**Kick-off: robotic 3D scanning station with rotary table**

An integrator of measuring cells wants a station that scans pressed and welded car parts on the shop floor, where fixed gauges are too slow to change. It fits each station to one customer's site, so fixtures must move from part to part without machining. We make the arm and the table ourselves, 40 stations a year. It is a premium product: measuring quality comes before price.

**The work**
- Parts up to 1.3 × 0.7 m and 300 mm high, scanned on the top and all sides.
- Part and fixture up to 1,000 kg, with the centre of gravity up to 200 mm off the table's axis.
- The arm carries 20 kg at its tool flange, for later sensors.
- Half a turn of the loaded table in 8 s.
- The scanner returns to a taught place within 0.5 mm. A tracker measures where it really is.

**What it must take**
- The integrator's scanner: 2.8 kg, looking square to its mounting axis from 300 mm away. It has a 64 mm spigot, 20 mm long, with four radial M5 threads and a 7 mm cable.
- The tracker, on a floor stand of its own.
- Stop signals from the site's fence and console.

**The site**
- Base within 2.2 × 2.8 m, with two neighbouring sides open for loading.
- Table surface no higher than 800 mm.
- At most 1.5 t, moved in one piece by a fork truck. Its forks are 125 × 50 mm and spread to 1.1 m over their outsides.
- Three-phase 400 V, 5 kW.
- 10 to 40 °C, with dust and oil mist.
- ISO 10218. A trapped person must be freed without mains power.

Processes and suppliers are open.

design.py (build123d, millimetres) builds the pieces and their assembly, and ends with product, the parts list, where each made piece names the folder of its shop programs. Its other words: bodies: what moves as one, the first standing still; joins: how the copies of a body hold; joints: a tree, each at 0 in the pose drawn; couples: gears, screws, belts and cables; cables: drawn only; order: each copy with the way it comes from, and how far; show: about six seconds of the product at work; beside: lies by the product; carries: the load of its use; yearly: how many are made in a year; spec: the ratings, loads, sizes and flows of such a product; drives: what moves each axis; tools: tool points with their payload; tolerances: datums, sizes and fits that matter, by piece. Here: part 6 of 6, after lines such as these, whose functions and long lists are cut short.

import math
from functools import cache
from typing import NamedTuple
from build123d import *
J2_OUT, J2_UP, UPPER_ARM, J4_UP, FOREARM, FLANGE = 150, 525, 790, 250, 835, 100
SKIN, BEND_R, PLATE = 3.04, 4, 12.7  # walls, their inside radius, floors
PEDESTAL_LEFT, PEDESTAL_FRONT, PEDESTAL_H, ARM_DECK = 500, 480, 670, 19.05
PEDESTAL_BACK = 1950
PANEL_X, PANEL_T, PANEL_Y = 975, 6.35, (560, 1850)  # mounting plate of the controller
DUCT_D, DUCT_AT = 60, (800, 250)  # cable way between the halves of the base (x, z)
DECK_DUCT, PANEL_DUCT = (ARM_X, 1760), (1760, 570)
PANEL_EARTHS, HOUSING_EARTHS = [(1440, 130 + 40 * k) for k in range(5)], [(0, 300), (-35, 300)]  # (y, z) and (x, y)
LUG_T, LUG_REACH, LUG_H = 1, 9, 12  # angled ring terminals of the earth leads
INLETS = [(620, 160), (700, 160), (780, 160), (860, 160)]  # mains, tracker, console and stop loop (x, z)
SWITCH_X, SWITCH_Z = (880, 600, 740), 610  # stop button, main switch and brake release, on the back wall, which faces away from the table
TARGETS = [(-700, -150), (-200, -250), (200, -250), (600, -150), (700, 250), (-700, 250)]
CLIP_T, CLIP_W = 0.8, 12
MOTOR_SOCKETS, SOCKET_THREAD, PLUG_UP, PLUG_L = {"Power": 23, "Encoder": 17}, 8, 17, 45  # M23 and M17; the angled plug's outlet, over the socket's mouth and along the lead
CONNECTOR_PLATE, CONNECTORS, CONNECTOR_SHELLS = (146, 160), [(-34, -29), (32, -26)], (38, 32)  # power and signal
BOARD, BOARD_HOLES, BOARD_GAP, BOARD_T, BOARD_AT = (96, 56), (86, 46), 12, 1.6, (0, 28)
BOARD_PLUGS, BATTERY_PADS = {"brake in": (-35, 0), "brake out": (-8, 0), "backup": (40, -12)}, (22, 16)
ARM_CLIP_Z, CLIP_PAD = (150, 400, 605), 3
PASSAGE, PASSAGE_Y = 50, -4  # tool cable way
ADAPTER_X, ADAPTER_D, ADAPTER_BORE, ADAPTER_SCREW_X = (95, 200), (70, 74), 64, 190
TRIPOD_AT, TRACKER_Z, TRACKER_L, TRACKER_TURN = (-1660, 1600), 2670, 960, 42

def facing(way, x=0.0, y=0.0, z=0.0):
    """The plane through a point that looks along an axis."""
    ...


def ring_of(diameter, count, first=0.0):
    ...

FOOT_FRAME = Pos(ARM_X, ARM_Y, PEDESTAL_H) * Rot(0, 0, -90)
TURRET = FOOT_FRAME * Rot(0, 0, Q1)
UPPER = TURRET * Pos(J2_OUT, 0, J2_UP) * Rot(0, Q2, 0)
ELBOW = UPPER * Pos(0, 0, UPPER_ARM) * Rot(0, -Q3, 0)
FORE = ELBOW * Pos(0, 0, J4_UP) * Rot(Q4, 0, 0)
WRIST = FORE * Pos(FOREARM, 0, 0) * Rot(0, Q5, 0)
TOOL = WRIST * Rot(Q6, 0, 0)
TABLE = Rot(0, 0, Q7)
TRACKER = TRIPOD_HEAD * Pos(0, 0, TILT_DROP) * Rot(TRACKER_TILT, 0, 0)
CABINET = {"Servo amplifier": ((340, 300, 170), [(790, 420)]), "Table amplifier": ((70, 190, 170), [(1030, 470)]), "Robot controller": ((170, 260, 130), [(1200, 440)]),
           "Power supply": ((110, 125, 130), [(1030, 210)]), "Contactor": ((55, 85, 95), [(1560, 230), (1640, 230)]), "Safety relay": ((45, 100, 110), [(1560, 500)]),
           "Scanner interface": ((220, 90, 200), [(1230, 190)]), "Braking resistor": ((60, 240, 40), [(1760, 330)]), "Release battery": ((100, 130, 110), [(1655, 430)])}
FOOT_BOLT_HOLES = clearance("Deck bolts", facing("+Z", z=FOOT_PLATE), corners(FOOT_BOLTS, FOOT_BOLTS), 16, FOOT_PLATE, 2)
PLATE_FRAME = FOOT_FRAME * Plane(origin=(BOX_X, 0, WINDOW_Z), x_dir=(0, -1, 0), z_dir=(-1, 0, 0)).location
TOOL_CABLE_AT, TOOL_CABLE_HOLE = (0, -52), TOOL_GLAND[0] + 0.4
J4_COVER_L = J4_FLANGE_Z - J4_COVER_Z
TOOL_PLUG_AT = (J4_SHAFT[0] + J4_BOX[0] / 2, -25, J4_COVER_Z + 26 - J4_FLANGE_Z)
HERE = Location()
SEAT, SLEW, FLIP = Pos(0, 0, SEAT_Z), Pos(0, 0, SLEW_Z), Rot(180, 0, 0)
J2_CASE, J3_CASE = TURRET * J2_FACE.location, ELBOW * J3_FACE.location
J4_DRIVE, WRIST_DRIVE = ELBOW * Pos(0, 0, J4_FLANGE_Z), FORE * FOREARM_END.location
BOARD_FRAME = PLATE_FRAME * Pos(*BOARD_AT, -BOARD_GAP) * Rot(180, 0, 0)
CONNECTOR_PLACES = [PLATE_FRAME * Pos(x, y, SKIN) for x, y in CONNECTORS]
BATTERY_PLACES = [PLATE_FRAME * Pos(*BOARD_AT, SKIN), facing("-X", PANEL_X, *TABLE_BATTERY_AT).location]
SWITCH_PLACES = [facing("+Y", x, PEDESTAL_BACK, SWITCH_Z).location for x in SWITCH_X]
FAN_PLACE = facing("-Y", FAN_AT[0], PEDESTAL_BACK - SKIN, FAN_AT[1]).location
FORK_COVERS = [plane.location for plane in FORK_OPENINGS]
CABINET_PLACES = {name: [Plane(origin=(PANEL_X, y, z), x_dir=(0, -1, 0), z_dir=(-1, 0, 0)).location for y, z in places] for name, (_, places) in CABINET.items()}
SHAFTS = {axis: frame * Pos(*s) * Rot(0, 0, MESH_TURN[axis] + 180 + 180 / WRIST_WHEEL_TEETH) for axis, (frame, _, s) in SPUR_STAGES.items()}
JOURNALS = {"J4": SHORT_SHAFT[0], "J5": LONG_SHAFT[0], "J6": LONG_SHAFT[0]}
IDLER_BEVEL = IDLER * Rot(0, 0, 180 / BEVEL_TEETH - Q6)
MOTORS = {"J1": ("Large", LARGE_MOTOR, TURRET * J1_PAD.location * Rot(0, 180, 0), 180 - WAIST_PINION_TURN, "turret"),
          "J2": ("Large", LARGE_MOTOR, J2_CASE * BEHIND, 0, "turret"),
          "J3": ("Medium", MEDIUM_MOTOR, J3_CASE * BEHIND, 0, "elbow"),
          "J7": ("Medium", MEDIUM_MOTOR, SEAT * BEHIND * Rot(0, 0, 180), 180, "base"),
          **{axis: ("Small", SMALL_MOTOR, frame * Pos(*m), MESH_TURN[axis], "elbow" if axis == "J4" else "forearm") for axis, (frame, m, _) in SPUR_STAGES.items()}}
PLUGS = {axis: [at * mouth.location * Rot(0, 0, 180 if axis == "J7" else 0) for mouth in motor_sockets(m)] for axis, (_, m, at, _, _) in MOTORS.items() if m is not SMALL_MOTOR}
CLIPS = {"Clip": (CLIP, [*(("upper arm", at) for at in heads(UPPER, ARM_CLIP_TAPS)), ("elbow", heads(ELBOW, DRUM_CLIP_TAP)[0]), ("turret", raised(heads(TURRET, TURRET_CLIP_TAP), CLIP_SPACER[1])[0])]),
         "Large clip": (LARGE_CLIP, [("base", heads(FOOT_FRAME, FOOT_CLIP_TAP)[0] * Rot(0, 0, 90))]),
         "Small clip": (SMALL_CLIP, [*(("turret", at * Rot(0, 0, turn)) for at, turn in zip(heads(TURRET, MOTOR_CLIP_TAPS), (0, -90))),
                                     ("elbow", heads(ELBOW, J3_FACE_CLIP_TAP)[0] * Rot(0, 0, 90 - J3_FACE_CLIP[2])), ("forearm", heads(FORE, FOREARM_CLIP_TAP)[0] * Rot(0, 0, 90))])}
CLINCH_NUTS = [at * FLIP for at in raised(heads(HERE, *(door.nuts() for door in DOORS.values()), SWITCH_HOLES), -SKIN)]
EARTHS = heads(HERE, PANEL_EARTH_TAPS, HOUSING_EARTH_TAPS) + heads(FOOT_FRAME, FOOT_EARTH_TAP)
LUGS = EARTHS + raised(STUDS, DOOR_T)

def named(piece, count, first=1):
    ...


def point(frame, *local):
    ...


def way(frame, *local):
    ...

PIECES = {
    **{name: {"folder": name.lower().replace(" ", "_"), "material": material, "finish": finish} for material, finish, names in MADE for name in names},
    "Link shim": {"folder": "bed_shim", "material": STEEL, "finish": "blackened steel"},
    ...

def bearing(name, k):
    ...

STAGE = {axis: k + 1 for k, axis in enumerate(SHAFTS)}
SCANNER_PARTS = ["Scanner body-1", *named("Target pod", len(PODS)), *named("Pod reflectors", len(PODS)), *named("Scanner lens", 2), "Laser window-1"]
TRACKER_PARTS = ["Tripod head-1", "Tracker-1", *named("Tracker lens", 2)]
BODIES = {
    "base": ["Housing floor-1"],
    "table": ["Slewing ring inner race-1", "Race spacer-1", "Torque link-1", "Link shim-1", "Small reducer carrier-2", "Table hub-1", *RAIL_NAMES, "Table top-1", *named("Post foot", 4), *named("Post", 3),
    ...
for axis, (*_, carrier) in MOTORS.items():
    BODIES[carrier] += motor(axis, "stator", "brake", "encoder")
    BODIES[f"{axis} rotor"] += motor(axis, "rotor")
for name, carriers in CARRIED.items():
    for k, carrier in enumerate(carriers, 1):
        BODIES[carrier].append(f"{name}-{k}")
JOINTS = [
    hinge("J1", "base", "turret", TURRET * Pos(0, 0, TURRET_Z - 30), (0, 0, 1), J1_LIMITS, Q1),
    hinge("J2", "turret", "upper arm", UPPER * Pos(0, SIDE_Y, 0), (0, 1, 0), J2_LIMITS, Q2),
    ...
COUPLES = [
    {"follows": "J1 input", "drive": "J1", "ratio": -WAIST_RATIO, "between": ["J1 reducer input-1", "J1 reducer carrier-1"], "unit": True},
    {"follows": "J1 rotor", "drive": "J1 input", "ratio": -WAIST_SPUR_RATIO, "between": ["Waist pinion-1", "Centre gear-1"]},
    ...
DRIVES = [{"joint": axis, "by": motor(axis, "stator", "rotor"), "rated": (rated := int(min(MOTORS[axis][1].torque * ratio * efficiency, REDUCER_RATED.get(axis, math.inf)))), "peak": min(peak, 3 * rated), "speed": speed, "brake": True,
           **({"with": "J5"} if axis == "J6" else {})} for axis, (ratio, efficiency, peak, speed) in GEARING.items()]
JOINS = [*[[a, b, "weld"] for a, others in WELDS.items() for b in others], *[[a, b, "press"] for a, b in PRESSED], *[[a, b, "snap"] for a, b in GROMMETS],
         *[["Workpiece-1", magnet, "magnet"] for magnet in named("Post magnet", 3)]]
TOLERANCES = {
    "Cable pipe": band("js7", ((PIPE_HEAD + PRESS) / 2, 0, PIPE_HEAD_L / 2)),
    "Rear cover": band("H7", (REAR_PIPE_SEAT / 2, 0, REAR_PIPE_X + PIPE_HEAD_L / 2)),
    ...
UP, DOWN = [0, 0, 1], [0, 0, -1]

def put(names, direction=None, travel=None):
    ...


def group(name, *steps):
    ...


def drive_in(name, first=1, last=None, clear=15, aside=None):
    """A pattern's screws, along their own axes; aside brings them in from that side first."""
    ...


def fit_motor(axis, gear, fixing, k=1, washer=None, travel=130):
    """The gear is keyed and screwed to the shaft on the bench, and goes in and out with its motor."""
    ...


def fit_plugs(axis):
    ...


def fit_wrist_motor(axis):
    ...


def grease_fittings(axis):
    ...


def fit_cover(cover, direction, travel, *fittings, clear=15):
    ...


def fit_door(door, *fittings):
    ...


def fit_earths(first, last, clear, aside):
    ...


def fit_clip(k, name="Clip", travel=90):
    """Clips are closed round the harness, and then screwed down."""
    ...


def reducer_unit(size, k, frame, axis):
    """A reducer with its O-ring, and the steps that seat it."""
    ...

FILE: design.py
def pinion_shaft(axis):
    """The needle cup is pressed in with a stepped mandrel; the shaft takes its shim and thrust bearing on the bench and slides in from the motor's side."""
    k, back = STAGE[axis], way(SHAFTS[axis], 0, 0, -1)
    return [put(f"Needle cup-{k}", back, JOURNALS[axis]),
            group(f"{axis} shaft", put(f"{axis} pinion shaft-1"), put(f"Pinion shim-{k}", back, 50), put(bearing("Rear", k), back, 50), put(f"Wheel key-{k}", way(SHAFTS[axis], 1, 0, 0), 10)),
            put(f"@{axis} shaft", back, JOURNALS[axis] + 45), put(f"Bearing retainer-{k}", back, 35), drive_in("Retainer screw", 2 * k - 1, 2 * k), put(f"Wrist wheel-{k}", back, 30), put(f"Shaft nut-{k}", back, 15)]


def feet(first, last):
    return [step for k in range(first, last + 1) for step in (group(f"foot {k}", put(f"Levelling foot-{k}"), put(f"Lock nut-{k}", UP, 70)), put(f"@foot {k}", DOWN, 130))]


FORWARD, BACKWARD, LEFTWARD, RIGHTWARD = (way(FORE, *v) for v in ((1, 0, 0), (-1, 0, 0), (0, 1, 0), (0, -1, 0)))
ORDER = [
    group("housing", put("Housing floor-1"), put(named("Housing post", 4) + named("Weld nut", 5), UP, 30), put([*named("Fork channel", 2), "Lifting channel-1"], DOWN, 30), put("Joint plate-1", [0, 1, 0], 30), put("Housing deck-1", UP, 30),
          put("Housing front-1", [0.7071, -0.7071, 0], 900), group("side wall", put("Housing side-1"), put(named("Clinch nut", 12, 9), [0, -1, 0], 20), put(named("Door hanger", 6, 5), [0, 1, 0], 20)),
          put("@side wall", [-0.7071, 0.7071, 0], 900), *feet(1, 5), put("Anchor bracket-1", [-1, 0, 0], 30), drive_in("Bracket screw")),
    group("pedestal", put("Pedestal floor-1"), put(named("Pedestal post", 4) + named("Weld nut", 9, 6), UP, 30), put(named("Fork channel", 4, 3), DOWN, 30), put(["Mounting plate-1", "Joint backing-1"], UP, 600), put("Pedestal deck-1", UP, 30),
          put("Pedestal shell-1", [0.7071, -0.7071, 0], 1400), group("door frame", put("Door frame-1"), put(named("Clinch nut", 8), [1, 0, 0], 20), put(named("Clinch nut", len(CLINCH_NUTS), 13), [0, -1, 0], 20),
                                                                     put(named("Door hanger", 4), [-1, 0, 0], 20)),
          put("@door frame", [-1, 0, 0], 950), *feet(6, 9), put(named("Inlet gland", len(INLETS)) + named("Wall grip", 2), [0, 1, 0], 50),
          {"put": named("Inlet gland nut", len(INLETS)), "path": [[0, -250, 0], [-500, 0, 0]]}, put(["Deck grommet-1", "Deck plug-1"], UP, 40)),
    put("@housing"), put("@pedestal", [0, 1, 0], 200), drive_in("Base joint screw", clear=200, aside=[-600, 0, 0]),
    {"put": ["Duct grommet-1"], "path": [[0, 250, 0], [-500, 0, 0]]}, put("Panel grommet-1", [-1, 0, 0], 700), *fit_earths(1, len(PANEL_EARTHS), 40, [0, -350, 0]),
    put([name for unit, (_, places) in CABINET.items() for name in named(unit, len(places))], [-1, 0, 0], 700), drive_in("Cabinet screw"),
    put("Battery case-2", [-1, 0, 0], 700), drive_in("Battery case screw", 3),
    {"put": ["Fan-1"], "path": [[0, -250, 0], [-400, 0, 0]]}, drive_in("Fan screw"), {"put": named("Fan nut", 4), "path": [[0, -200, 0], [-500, 0, 0]]},
    put(named("Switch grommet", len(SWITCH_X)), [0, 1, 0], 20), put(["Stop box-1", "Stop button-1"], [0, 1, 0], 30), put(["Isolator box-1", "Isolator handle-1"], [0, 1, 0], 30),
    put(["Release box-1", "Release selector-1", "Release button-1"], [0, 1, 0], 30), drive_in("Switch box screw"),
    *[step for k, at in enumerate(FORK_COVERS, 1) for step in (put(f"Fork cover-{k}", way(at), 20), drive_in("Fork cover screw", 2 * k - 1, 2 * k))],
    *fit_door("Wide door", put("Door grip-1", [-1, 0, 0], 50)), *fit_door("Narrow door"), *fit_earths(len(PANEL_EARTHS) + 1, len(EARTHS) - 1, 120, [0, 200, 0]),
    # table
    group("table drive", put("Table seat-1"), *reducer_unit("Small", 2, SEAT, "J7"), *fit_motor("J7", "Small reducer input gear", "Small draw bolt", 2), *grease_fittings("J7")),
    put(named("Bed shim", 4), UP, 20), put("Ring spacer-1", UP, 30), drive_in("Bed screw"), put("@table drive", UP, 280), drive_in("Table seat screw"),
    put(["Slewing ring outer race-1", "Slewing ring inner race-1"], UP, 70), drive_in("Slewing ring screw"),
    put("Race spacer-1", UP, 40), fit_plugs("J7"), *fit_door("Hatch"),
    group("table frame", put("Table hub-1"), put(named("Cross rail", 2), UP, 30), put(named("Side rail", 2), UP, 120), put(named("End rail", 2), UP, 120)),
    put("@table frame", UP, 120), drive_in("Hub screw"), put("Link shim-1", UP, 120), put("Torque link-1", UP, 120), drive_in("J7 output screw"), drive_in("Link screw"),
    put("Table top-1", UP, 30), drive_in("Table top screw"),
    # arm
    group("turret", put("Turret-1"), put(["Pipe seal-1", "J1 stop pin-1"], DOWN, 60),
          group("J1 reducer", put(["J1 reducer case-1", "J1 reducer carrier-1", "J1 reducer input-1"]), put("J1 reducer O-ring-1", UP, 40), put("Centre gear-1", UP, 30), drive_in("Centre gear screw")),
          put("@J1 reducer", DOWN, 60), drive_in("J1 case screw"), *grease_fittings("J1"), *fit_clip(1, "Small clip"), *fit_clip(2, "Small clip"),
          *fit_motor("J1", "Waist pinion", "Waist pinion screw", 1, "Waist washer", 340),
          *reducer_unit("Large", 1, J2_CASE, "J2"), *grease_fittings("J2"), *fit_motor("J2", "Large reducer input gear", "Large draw bolt"),
          fit_plugs("J1"), fit_plugs("J2"), put("J2 stop-1", RIGHTWARD, 80), drive_in("J2 stop screw")),
    group("connector plate", put("Connector plate-1"), put(named("Board post", 4), way(BOARD_FRAME), 20), put("Brake board-1", way(BOARD_FRAME), 20), drive_in("Board screw"),
          put(["Power connector-1", "Signal connector-1", "Battery case-1", "Tool cable gland-1"], way(PLATE_FRAME), 30), put("Tool cable gland nut-1", way(BOARD_FRAME), 20),
          drive_in("Connector screw"), drive_in("Battery case screw", 1, 2)),
    group("waist", put("Foot-1"), put("Cable pipe-1", UP, 40), put("J1 stop-1", UP, 30), drive_in("J1 stop screw"), put("@turret", UP, 140), drive_in("J1 carrier screw"),
          put("@connector plate", way(PLATE_FRAME), 40), drive_in("Connector plate screw"), *fit_clip(1, "Large clip", 130)),
    put("@waist", UP, 60), *[drive_in("Foot bolt", k, k, aside=way(FOOT_FRAME, 2 * x, 2 * y, 0)) for k, (x, y) in enumerate(FOOT_BOLT_HOLES.spots, 1)],
    *fit_earths(len(EARTHS), len(EARTHS), 30, way(FOOT_FRAME, -200, 200, 0)), *fit_cover("Harness hood", way(TURRET, -1, 0, 0), 220, put("Hood grommet-1", RIGHTWARD, 15)),
    put("Clip spacer-1", UP, 20), *fit_clip(5),
    group("upper arm", put("Upper arm-1"), put(["Buffer-1", *named("Arm plug", 2), "Arm grommet-1"], LEFTWARD, 25), put("Arm grommet-2", RIGHTWARD, 35), drive_in("J2 buffer screw"), *fit_clip(1), *fit_clip(2), *fit_clip(3)),
    put("@upper arm", RIGHTWARD, 100), drive_in("J2 output screw"),
    group("J4 drive", put("J4 drive housing-1"), *pinion_shaft("J4"), group("J4 plate", put("J4 motor plate-1"), put(named("J4 dowel", 2), way(J4_DRIVE), 25)),
          put("@J4 plate", way(J4_DRIVE, 0, 0, -1), 20), drive_in("J4 plate screw"), *fit_wrist_motor("J4")),
    group("elbow", put("Elbow housing-1"), *reducer_unit("Small", 1, J3_CASE, "J3"), *grease_fittings("J3"), *fit_motor("J3", "Small reducer input gear", "Small draw bolt"),
          fit_plugs("J3"), *fit_clip(4), *fit_clip(3, "Small clip", 180), drive_in("Blanking screw"),
          put(["J4 bearing outer race-1", "J4 bearing inner race-1"], FORWARD, 40), group("seal ring", put("Seal ring-1"), put("J4 seal-1", BACKWARD, 25)), put("@seal ring", FORWARD, 30),
          drive_in("J4 bearing screw"), group("forearm", put("Forearm-1"), put("Pipe seal-2", BACKWARD, 25), put("Seal sleeve-1", BACKWARD, 30), *fit_clip(4, "Small clip", 150)), put("@forearm", FORWARD, 50),
          group("J4 gear", put("J4 ring gear-1"), put("J4 gear shim-1", FORWARD, 35)), put("@J4 gear", BACKWARD, 140), drive_in("J4 gear screw"),
          put("@J4 drive", way(J4_DRIVE, 0, 0, -1), 320), drive_in("J4 drive screw"),
          group("rear cover", put("Rear cover-1"), put("Cable pipe-2", FORWARD, 25), *grease_fittings("J4")), put("@rear cover", BACKWARD, 160), drive_in("Rear cover screw")),
    put("@elbow", LEFTWARD, 60), drive_in("J3 output screw"),
    group("wrist unit", put("Wrist fork-1"), put(["J5 bearing outer race-1", "J5 bearing inner race-1"], RIGHTWARD, 130), drive_in("J5 bearing screw"), put("J5 seal-1", RIGHTWARD, 130),
          group("wrist", put("Wrist body-1"), put("Wrist pipe-1", way(WRIST, 1, 0, 0), 65), *grease_fittings("J6"),
                group("idler", put("Idler hub-1"), put(bearing("Idler", 1), RIGHTWARD, 25), put("Idler spacer-1", LEFTWARD, 25), put(bearing("Idler", 2), LEFTWARD, 25),
                      group("idler bevel", put("Idler bevel-1"), put("Idler shim-1", LEFTWARD, 65)), put("@idler bevel", RIGHTWARD, 65), put("Idler shim-2", LEFTWARD, 30), put("Idler key-1", way(IDLER_BEVEL, 1, 0, 0), 10)),
                put("@idler", LEFTWARD, 35), drive_in("Idler hub screw")),
          put("@wrist", RIGHTWARD, 170), put("J5 gear shim-1", LEFTWARD, 60), put("J5 ring gear-1", LEFTWARD, 60), drive_in("J5 gear screw"), *pinion_shaft("J5"), *pinion_shaft("J6"),
          put("J6 ring gear-1", LEFTWARD, 50), put("Idler washer-1", LEFTWARD, 25), drive_in("Idler screw"), put("Wrist cap-1", LEFTWARD, 25), drive_in("Wrist cap screw"), *grease_fittings("J5"),
          group("motor plate", put("Wrist motor plate-1"), put(named("Seam dowel", 2), FORWARD, 30)), put("@motor plate", BACKWARD, 25), drive_in("Fork screw"),
          *fit_wrist_motor("J5"), *fit_wrist_motor("J6")),
    put("@wrist unit", FORWARD, 150), drive_in("Seam screw", clear=60, aside=way(FORE, 0, -150, 0)),
    group("flange", put("Tool flange-1"), put("Gear pin-1", way(TOOL, -1, 0, 0), 15), put("Tool pin-1", way(TOOL, 1, 0, 0), 15), put(["J6 bearing outer race-1", "J6 bearing inner race-1"], way(TOOL, -1, 0, 0), 20),
          group("flange bevel", put("Flange bevel-1"), put("Wrist pipe seal-1", way(TOOL, -1, 0, 0), 30), put("Bevel shim-1", way(TOOL, 1, 0, 0), 15)), put("@flange bevel", way(TOOL, -1, 0, 0), 20), drive_in("Flange screw")),
    put("@flange", way(TOOL, 1, 0, 0), 70), group("J6 cap", put("J6 cap-1"), put("J6 seal-1", way(TOOL, 1, 0, 0), 15)), put("@J6 cap", way(TOOL, 1, 0, 0), 35), drive_in("J6 cap screw"),
    *fit_cover("Wrist side cover", RIGHTWARD, 60), *fit_cover("Forearm lid", RIGHTWARD, 30),
    put("Scanner adapter-1", way(TOOL, 1, 0, 0), 25), drive_in("Adapter screw", clear=110), put(SCANNER_PARTS, way(TOOL, 1, 0, 0), 40), *[drive_in("Scanner screw", k, k) for k in range(1, 5)],
    # covers, fixture and tracker
    *fit_cover("Shoulder cover", LEFTWARD, 240, clear=230), *fit_cover("Elbow cover", LEFTWARD, 190, clear=170),
    *fit_cover("J4 motor cover", way(J4_DRIVE, 0, 0, -1), 180, put("Tool plug-1", FORWARD, 20), {"put": ["Tool plug nut-1"], "path": [way(J4_DRIVE, -20, 0, 0), way(J4_DRIVE, 0, 0, J4_COVER_L)]}, clear=170),
    group("arm cover", put("Arm cover-1"), put(named("Cover plug", 2), RIGHTWARD, 15)), put("@arm cover", RIGHTWARD, 35), drive_in("Arm cover screw"),
    *[step for k, post in enumerate([*named("Post", 3), "Tall post-1"], 1) for step in (
        group(f"post {k}", put(f"Post foot-{k}"), put(post, UP, 20), drive_in("Post screw", k, k)), put(f"@post {k}", UP, 20))],
    drive_in("Post foot screw"), put(named("Post magnet", 4), UP, 20), drive_in("Magnet screw"), put(named("Table target", len(TARGETS)), UP, 25), {"put": ["Workpiece-1"], "path": [[0, 0, 12], way(TABLE, 0, -500, 0)]},
    put(["Tripod-1", "Tripod head-1"], UP, 30), put(TRACKER_PARTS[1:], way(TRACKER), 30),
]

# ---------------------------------------------------------------- cable runs
WIRING_PLANE = 235  # in front of the mounting plate


def run(body, frame, *points):
    return [(body, Vector(point(frame, *p))) for p in points]


def headings(route):
    """At each point, along the circle through it and its neighbours."""
    chords = [b - a for (_, a), (_, b) in zip(route, route[1:])]
    return [(before / before.length ** 2 + after / after.length ** 2).normalized() for before, after in zip(chords[:1] + chords, chords + chords[-1:])]


def lane(route, across, up, side=(1, 0, 0)):
    """One lead's place in a bundle that follows the route; at its start, across lies toward that side."""
    side, out = Vector(side), []
    for (body, at), heading in zip(route, headings(route)):
        side = (side - heading * side.dot(heading)).normalized()
        out.append((body, at + side * across + heading.cross(side) * up))
    return out


def cable(d, *runs, finish="black rubber"):
    route = [stop for part in runs for stop in part]
    return {"d": d, "finish": finish, "through": [[body, [round(v, 2) for v in at], [round(v, 4) for v in heading]] for (body, at), heading in zip(route, headings(route))]}


def terminal(unit, across=0, k=0):
    """Out of a cabinet unit's terminal row, to the wiring plane in front of the units."""
    _, high, deep = CABINET[unit][0]
    return run("base", CABINET_PLACES[unit][k], (across, high / 2 - 14, deep), (across, high / 2 - 14, deep + 20), (across, high / 2 - 14, WIRING_PLANE))


def switch(k, across=0):
    return run("base", SWITCH_PLACES[k], (across, 0, 30), (across, 0, 0), (across, 0, -40))


def lug(k, out=WIRING_PLANE):
    """From the barrel of an earth lead's terminal."""
    return run("base", LUGS[k], *[(LUG_REACH, 0, z) for z in (LUG_H, LUG_H + 15, out)])


def wire(d, start, end, finish="grey plastic"):
    """A lead inside the cabinet, bowed toward the doors."""
    a, b = start[-1][1], end[-1][1]
    middle, bow = (a + b) / 2, min(55, (b - a).length / 2)
    return cable(d, start, run("base", HERE, (min(middle.X, PANEL_X - WIRING_PLANE - bow), middle.Y, middle.Z)), end[::-1], finish=finish)


def inlet(k):
    """From the floor behind the pedestal, through a gland, into the cabinet."""
    x, z = INLETS[k]
    return run("base", Pos(x, PEDESTAL_BACK), (0, 330, 8), (0, 230, 8), (0, 130, z - 50), (0, 55, z), (0, 30, z), (0, 0, z), (0, -20, z), (0, -60, z))


def socket(axis, side):
    """Into a motor's power (-1) or encoder (1) plug; a small motor's lies on its socket, and J4's takes the lead from the side."""
    _, m, at, _, body = MOTORS[axis]
    if axis in PLUGS:
        return run(body, PLUGS[axis][side > 0], (PLUG_L + 4, 0, PLUG_UP), (PLUG_L, 0, PLUG_UP))
    u, end = side * m.frame / 6, -m.stator_l - m.brake_l - m.encoder_l
    if axis == "J4":
        return run(body, at, (u, m.frame / 10 + 2, end + 3), (u, m.frame / 10, end + 3))
    return run(body, at, (u, 0, end - 12), (u, 0, end))


def plug(k, across=0, up=0):
    """From the inner end of a foot connector."""
    return run("base", CONNECTOR_PLACES[k], (across, up, -14), (across, up, -17))


def board(name):
    return run("base", BOARD_FRAME, *[(*BOARD_PLUGS[name], BOARD_T + up) for up in (8, 12)])


def to_deck(across, aside=0):
    """Through the mounting plate and up through the deck, behind the foot."""
    (y, z), (x, back) = PANEL_DUCT, DECK_DUCT
    return run("base", Pos(aside, across, -aside), (660, y - 260, z), (740, y - 40, z), (880, y, z), (PANEL_X + 30, y, z), (x - 80, back, z), (x - 14, back, z + 30), (x, back, PEDESTAL_H - 22), (x, back, PEDESTAL_H + 6))


def to_duct(across, up=0):
    """From the cabinet into the table's housing."""
    x, z = DUCT_AT
    return run("base", Pos(across, 0, up), (700, 720, 270), (790, 560, z), (x, 490, z), (x, 450, z))


def through_clip(name, k, way=1, across=0):
    """Through a clip, along its y or against it."""
    clip, places = CLIPS[name]
    return run(*places[k - 1], *[(across - clip.reach, side * way * CLIP_W / 2, clip.up) for side in (-1, 1)])


def about_j3(body, *points):
    """Points by their radius, angle and y about J3, in the upper arm's directions."""
    return run(body, UPPER * Pos(0, 0, UPPER_ARM), *[(u, y, v) for r, angle, y in points for u, v in ring_of(2 * r, 1, angle)])


# At each of J1 to J4 the harness is clipped on both links, and bends or twists freely between them.
# J1: it twists in the pipe, from the foot's clip to the three on the turret.
WAIST_RUN = [*through_clip("Large clip", 1, -1), *run("base", FOOT_FRAME, (-55, 0, 87), (-20, 0, 113), (-3, 0, 150), (0, 0, 190), (0, 0, 225)), *run("turret", TURRET, (0, 0, 320), (0, 0, 340))]
WAIST_SIDE, WAIST_SHIFT = way(TURRET * Rot(0, 0, 60), 1, 0, 0), 6.5  # the leads of J1 and J2 lie to that side, and the others off the middle the opposite way


def waist_lane(across, up):
    return lane(WAIST_RUN[::-1], across, up, WAIST_SIDE)[::-1]


# J2: its bail leaves the turret behind the arm's sweep, and comes in along the axis from outside.
J2_BAIL = [*through_clip("Clip", 5, -1), *run("turret", TURRET, (-35, -175, 391), (-26, -245, 398), (15, -297, 428), (75, -312, 470), (128, -295, 509)),
           *run("upper arm", UPPER, (0, -256, 0), (0, -246, 2), (0, -214, 32), (0, -200, 85))]
# J3: it goes through the arm's box, so it never crosses the beam's path. Its loop hangs in the gap between beam and elbow, inside the J4 barrel's path.
# The loop is 580 long, and wrapping round the reducer to either end of the range takes 500.
LOOP_Y = -88

J3_LOOP = [*run("upper arm", UPPER, (0, -193, 639), (0, -180, 656), (-3, -154, 667), (-2, -123, 664)),
           *about_j3("upper arm", (137, -87, -101), (153, -80, LOOP_Y), (177, -66, LOOP_Y), (189, -46, LOOP_Y), (189, -29, LOOP_Y), (190, -22, LOOP_Y), (181, 0, LOOP_Y)),
           *about_j3("elbow", (147, 6, LOOP_Y), (113, -2, LOOP_Y), (104, -15, LOOP_Y), (105, -42, LOOP_Y), (105, -69, LOOP_Y), (105, -83, -74), (106, -91, -47)), *through_clip("Clip", 4, -1)]
ARM_RUN = [*waist_lane(-WAIST_SHIFT, 0), *run("turret", TURRET, (-8, -13, 364), (-19, -36, 385), (-28, -64, 392)), *J2_BAIL,
           *[stop for k in range(len(ARM_CLIP_Z)) for stop in through_clip("Clip", k + 1)], *J3_LOOP]
# J4: the wrist motors' leads go up behind the J3 motor, and twist in the pipe beside the tool cable.
WRIST_RUN = [*run("elbow", ELBOW, (-60, 34, 2), (-60, 32, 8), (-56, 15, 50)), *through_clip("Small clip", 3, -1),
             *run("elbow", ELBOW, (-28, 12, 92), (-18, 13, 140), (-9, 13, 195), (15, 13, 233), (52, 13, J4_UP), (80, 13, J4_UP)),
             *run("forearm", FORE, (190, 13, 0), (240, 16, -1), (310, 42, -11)), *through_clip("Small clip", 4, -1)]
# The tool cable runs in the middle and the leads of J3 to J6 round it.
ARM_LANES = {axis: ring_of(20.5, 8, -45)[2 * k:2 * k + 2] for k, axis in enumerate(("J5", "J6", "J4", "J3"))}
WAIST_LANES = {axis: ring_of(32.5, 1, 22 * side) + ring_of(38.5, 1, 55 * side) for axis, side in (("J1", -1), ("J2", 1))}
WRIST_LANES = {axis: ring_of(8.5, 1, turn) + ring_of(11.4, 1, turn + 90) for axis, turn in (("J5", 0), ("J6", 180))}
POWER_LEADS, ENCODER_LEAD = {"J1": 11.5, "J2": 11.5, "J3": 9.5, "J4": 8.5, "J5": 8.5, "J6": 8.5}, 5.5
# Where a motor's leads leave the bundle: the power lead's way and the encoder lead's; for J1 and J2, before their clip and after it
BRANCHES = {"J1": ([(30, 22, 383), (46, 16, 403)], [(10, 21, 382), (35, 15, 406)], [(45, 14, 455), (27, 19, 479)], [(30, 12, 455), (-16, 18, 476)]),
            "J2": ([(23, 9, 376), (44, 5, 402)], [(29, 5, 370), (53, 8, 398)], [(123, 18, 415), (148, 50, 415)], [(135, 16, 408), (167, 48, 425), (173, 98, 440)]),
            "J3": ([(-59, 18, -84), (-32, 60, -72)], [(-59, 23, -75), (-18, 48, -71), (11, 74, -68)]),
            "J4": ([(-52, 9, -72), (-24, 23, -65), (16, 22, -56), (59, 21, -46), (75, 25, -48), (116, 28, -40), (125, 18, -33)],
                   [(-57, 13, -76), (-25, 32, -63), (17, 38, -54), (56, 37, -47), (71, 31, -51), (121, 31, -50), (144, 21, -36)]),
            "J5": ([(-72, 46, -71)], [(-63, 18, -66)]), "J6": ([(-71, 12, -57)], [(-70, 20, -63)])}
TOOL_BRANCH = [(-65, 5, -70), (-26, 18, -58), (20, 13, -55), (54, 14, -50), (80, 16, -50), (106, 11, -53), (126, -7, -52), (145, -22, -46)]


def motor_lead(axis, side):
    """Power and brake (-1) or encoder (1), from the foot's connector to the motor."""
    k = int(side > 0)
    if axis in WAIST_LANES:
        before, after = (run("turret", TURRET, *points) for points in BRANCHES[axis][k::2])
        clip = through_clip("Small clip", *{"J1": (1, -1), "J2": (2, 1)}[axis], (ENCODER_LEAD / 2, -POWER_LEADS[axis] / 2)[k])
        route = waist_lane(*WAIST_LANES[axis][k]) + before + clip + after
    else:
        route = lane(ARM_RUN, *ARM_LANES[axis][k], (0, 0, 1)) + run("elbow", ELBOW, *BRANCHES[axis][k])
        route += lane(WRIST_RUN, *WRIST_LANES[axis][k], (0, 1, 0)) if axis in WRIST_LANES else []
    start = (CONNECTOR_PLACES[k].inverse() * Pos(route[0][1])).position  # its pole lies to the same side as its lane in the clip
    return cable(ENCODER_LEAD if k else POWER_LEADS[axis], plug(k, (start.X + CONNECTORS[k][0]) / 2, start.Y / 2), route, socket(axis, side))


EARTH = "green plastic"
TOOL_PLUG = J4_DRIVE * facing("+X", *TOOL_PLUG_AT).location
SPARE_COIL = [(290 + (58 - 0.8 * k) * math.cos(a := math.radians(170 - 45 * k)), -14 - 1.2 * k, 84 + (58 - 0.8 * k) * math.sin(a)) for k in range(23)]
TOOL_LOOP = [(231, -22, 50), *SPARE_COIL, (242, -58, 72), (218, -74, 135), (185, -88, 195), (120, -99, 230), (56, -90, 244), (22, -52, 250), (27, -14, 250)]
TRACKER_LEAD = [(TRIPOD_AT[0] + 500, PEDESTAL_BACK + 330, 4), (TRIPOD_AT[0] + 60, TRIPOD_AT[1] + 200, 4), (TRIPOD_AT[0] + 20, TRIPOD_AT[1] + 60, 150), (TRIPOD_AT[0] + 25, TRIPOD_AT[1] + 56, 900),
                (TRIPOD_AT[0] + 25, TRIPOD_AT[1] + 56, 1500), (TRIPOD_AT[0] + 8, TRIPOD_AT[1] + 46, 1700), (TRIPOD_AT[0], TRIPOD_AT[1] + 44, TRACKER_Z - 400), (TRIPOD_AT[0] - 20, TRIPOD_AT[1] + 52, TRACKER_Z - 200)]

# Rails
#   400 V 3~, 10 A (25 A peak): mains, main switch with fuses, two contactors in series, both amplifiers; the supply is tapped before the contactors.
#   24 V, 20 A: power supply, to the controller (2 A), scanner interface (5 A), both amplifiers' logic (3 A), safety relay with contactor coils, and fan.
#   24 V brakes, 4 A: power supply, the auxiliary contacts of both contactors in series, the amplifiers' brake feeds; the arm's (3.4 A) on through the fuse of the brake board.
#     Each brake returns by a core of its own, past its clamp diode, to its own switch in the amplifier.
#   24 V release, 2 A: the release battery, which the power supply keeps charged, to the release station. Its key picks one brake; while its button is held, the battery lies across the feed and that brake's return.
#     It needs no mains. The other axes stay braked, the amplifier's dynamic brake lets a loaded axis sink slowly, and a contact of the key holds the stop loop open.
#   6 V backup: one battery case through the brake board to the arm's six encoders, one through the table amplifier to the table's.
#   Earth: the mains' core to a screw of its own in the welded pedestal; from there a lead each to both doors, the arm's foot and the housing, and on to the hatch; a core in each motor lead.
# Loads and inputs
#   J1 and J2 motors (6.5 A, 20 A peak for a second, 1.5 mm2, the 25 A poles), J3 (2.8 A, 1 mm2), J4 to J6 (1.2 A, 0.5 mm2): servo amplifier, power cable, power connector, one lead each with the brake's cores.
#   J1 to J6 encoders: servo amplifier, signal cable, signal connector, one lead each.
#   Table motor (2.8 A) with brake, and its encoder: table amplifier, two leads through the duct.
#   Stop loop, two channels into the safety relay: the button on the pedestal and, through the fourth inlet, the console's stop and reset buttons outside the arm's reach and the site's fence
#     For teaching, a key on the console puts the two channels of a hand-held enabling switch in the fence's place, and tells the controller to keep to its reduced speeds.
#   The relay opens the safe torque off of both amplifiers, tells the controller, and drops both contactors, which cut the mains and the brakes' rail; their mirror contacts return in the coil leads.
#   Scanner and tracker: scanner interface, one cable each. Console: controller, through the third inlet.
CABLES = [
    cable(13, inlet(0), run("base", HERE, (612, 1800, 230), (608, 1770, 400), (608, 1820, 580)), switch(1, 8)[::-1]),
    wire(4, switch(1, -12), lug(0), EARTH),
    *[wire(4, lug(k), lug(len(EARTHS) + k - 1, 70), EARTH) for k in (1, 2)],
    cable(4, lug(3), to_duct(0, 14), run("base", HERE, (720, 330, 240), (300, 300, 210), (50, 300, 190)), lug(5, 55)[::-1], finish=EARTH),
    cable(4, lug(6, 50), lug(len(LUGS) - 1, 45)[::-1], finish=EARTH),
    cable(4, lug(4), to_deck(0, 14), run("base", FOOT_FRAME, (-360, 25, 60), (-270, 80, 110), (-160, 130, 105)), lug(7, 55)[::-1], finish=EARTH),
    wire(10, switch(1, -4), terminal("Contactor", 12)),
    wire(7, switch(1, -10), terminal("Power supply", -35)),
    wire(10, terminal("Contactor", -12), terminal("Contactor", -12, 1)),
    wire(10, terminal("Contactor", 12, 1), terminal("Servo amplifier", 140)),
    wire(8, terminal("Servo amplifier", 110), terminal("Table amplifier", 22)),
    wire(7, terminal("Servo amplifier", 80), terminal("Braking resistor")),
    *[wire(5, terminal("Power supply", 10 * k - 15), terminal(unit, across))
      for k, (unit, across) in enumerate((("Robot controller", -12), ("Safety relay", -12), ("Scanner interface", -12), ("Servo amplifier", 10), ("Table amplifier", 1)))],
    wire(4, terminal("Power supply", 38), run("base", FAN_PLACE, (0, 0, 25), (0, 0, 50), (0, 0, 120))),
    wire(6, switch(0), terminal("Safety relay", 12), "yellow plastic"),
    *[wire(4, terminal("Safety relay", 6 * k - 3), terminal("Contactor", 0, k)) for k in (0, 1)],
    *[wire(4, terminal("Safety relay", across), terminal(unit, place), "yellow plastic") for across, unit, place in ((-17, "Servo amplifier", -20), (-7, "Table amplifier", -29), (7, "Robot controller", -35))],
    cable(8, inlet(3), run("base", HERE, (820, 1830, 200), (700, 1740, 360), (680, 1600, 520)), terminal("Safety relay", 17)[::-1], finish="yellow plastic"),
    wire(4, terminal("Power supply", 46), terminal("Contactor", 20)),
    wire(4, terminal("Contactor", -20), terminal("Contactor", -20, 1)),
    wire(4, terminal("Contactor", 20, 1), terminal("Servo amplifier", 25)),
    wire(4, terminal("Servo amplifier", -5), terminal("Table amplifier", 29)),
    wire(4, terminal("Power supply", -46), terminal("Release battery", 20)),
    wire(5, terminal("Release battery", -20), switch(2, -9)),
    *[wire(d, switch(2, across), terminal(unit, place)) for d, across, unit, place in ((7, -2, "Servo amplifier", -35), (4, 5, "Table amplifier", 17), (4, 10, "Safety relay", -21))],
    *[wire(2, run("base", BATTERY_PLACES[1], *[(10 * pole, 0, out) for out in (30, 50, WIRING_PLANE)]), terminal("Table amplifier", 6 + 1.2 * pole)) for pole in (-1, 1)],
    *[wire(5, terminal("Robot controller", 25 * k + 15), terminal(unit, across)) for k, (unit, across) in enumerate((("Servo amplifier", 40), ("Table amplifier", 11), ("Scanner interface", 60)))],
    cable(9, inlet(2), run("base", HERE, (700, 1700, 300), (680, 1330, 520)), terminal("Robot controller", -60)[::-1]),
    *[cable(d, terminal("Table amplifier", 7 * side - 15), run("base", Pos(8 * side, 0), (690, 930, 470)), to_duct(8 * side), run("base", Pos(8 * side, 0), (700, 280, 220), (300, 70, 170), (90 - 10 * side, 67, 185 - 8 * side)),
            run("base", HERE, (-18 * side + 16, 67, 235)), socket("J7", side)) for side, d in ((-1, POWER_LEADS["J3"]), (1, 6))],
    *[cable(d, terminal("Servo amplifier", -60 - 50 * k), to_deck(29 * k - 13.5), run("base", CONNECTOR_PLACES[k], (0.3 * -CONNECTORS[k][0], -32, 178), (0, -6, 130), (0, 0, 80), (0, 0, 56))) for k, d in enumerate((20, 12))],
    cable(5.5, plug(0, -4, 10), run("base", PLATE_FRAME, (-37, 5, -42)), board("brake in")[::-1]),
    cable(5.5, board("brake out"), run("base", PLATE_FRAME, (-18, 5, -44)), plug(0, 6, 12)[::-1]),
    cable(3, board("backup"), run("base", PLATE_FRAME, (36, 13, -48)), plug(1, 0, 12)[::-1]),
    cable(3, run("base", BOARD_FRAME, (*BATTERY_PADS, -BOARD_GAP - SKIN), (*BATTERY_PADS, 0))),
    *[motor_lead(axis, side) for axis in POWER_LEADS for side in (-1, 1)],
    cable(7, terminal("Scanner interface", -70), run("base", HERE, (680, 1340, 420)), to_deck(0)[1:], run("base", PLATE_FRAME * Pos(*TOOL_CABLE_AT), (0, -12, 170), (0, 0, 110), (0, 0, 20), (0, 0, -12)), ARM_RUN,
          run("elbow", ELBOW, *TOOL_BRANCH), run("elbow", TOOL_PLUG, (0, 0, -12), (0, 0, -8))),
    cable(7, run("elbow", TOOL_PLUG, (0, 40, 56)), run("elbow", ELBOW, *TOOL_LOOP), run("elbow", ELBOW, (52, 0, J4_UP), (80, 0, J4_UP)),
          run("forearm", FORE, (190, 0, 0), (240, 0, 0), (450, PASSAGE_Y, 0), (600, PASSAGE_Y, 0), (700, PASSAGE_Y + 6, 0)),
          run("wrist", WRIST, (10, 0, 0), (50, 0, 0)), run("flange", TOOL, (120, 0, 0), (ADAPTER_X[1] - 5, 0, 0))),
    cable(7, terminal("Scanner interface", -95), run("base", HERE, (680, 1450, 190)), inlet(1)[:1:-1], run("base", HERE, (INLETS[1][0] - 40, PEDESTAL_BACK + 260, 4), (300, PEDESTAL_BACK + 400, 4), *TRACKER_LEAD),
          run("tracker", TRACKER, (0, 70, -130), (0, 112, -60), (0, 95, -8), (0, 55, 0))),
]

product = {
    "name": "Robotic 3D scanning station with rotary table",
    "yearly": 40,
    "pieces": PIECES,
    "bodies": BODIES,
    "joins": JOINS,
    "tolerances": TOLERANCES,
    "joints": JOINTS,
    "couples": COUPLES,
    "drives": DRIVES,
    "tools": [{"on": "Tool flange-1", "at": point(TOOL, FLANGE, 0, 0), "payload_kg": 20}],
    "cables": CABLES,
    "order": ORDER,
    "carries": [{"on": ["Table top-1"], "newtons": 9810}],
    "beside": ["Tripod-1", *TRACKER_PARTS],
    "show": [
        {"move": {"J1": 14, "J2": -10, "J3": -8, "J5": -4, "J6": -20}, "seconds": 1.2},
        {"move": {"J1": 38, "J2": -22, "J3": -26, "J4": 25, "J5": -20, "J6": -60}, "seconds": 1.6},
        {"move": {"J1": 20, "J2": -45, "J3": -20, "J4": -30, "J5": -45, "J6": 40}, "seconds": 1.2},
        {"move": {"J7": 180}, "seconds": 2.5},
        {"move": {"J1": 0, "J2": 0, "J3": 0, "J4": 0, "J5": 0, "J6": 0}, "seconds": 1.5},
    ],
    # The mass is an estimate: 250 kg of arm, and the base, table, controller and tracker.
    "spec": {"grams": 1300000, "volts": 400, "watts": 5000},
}
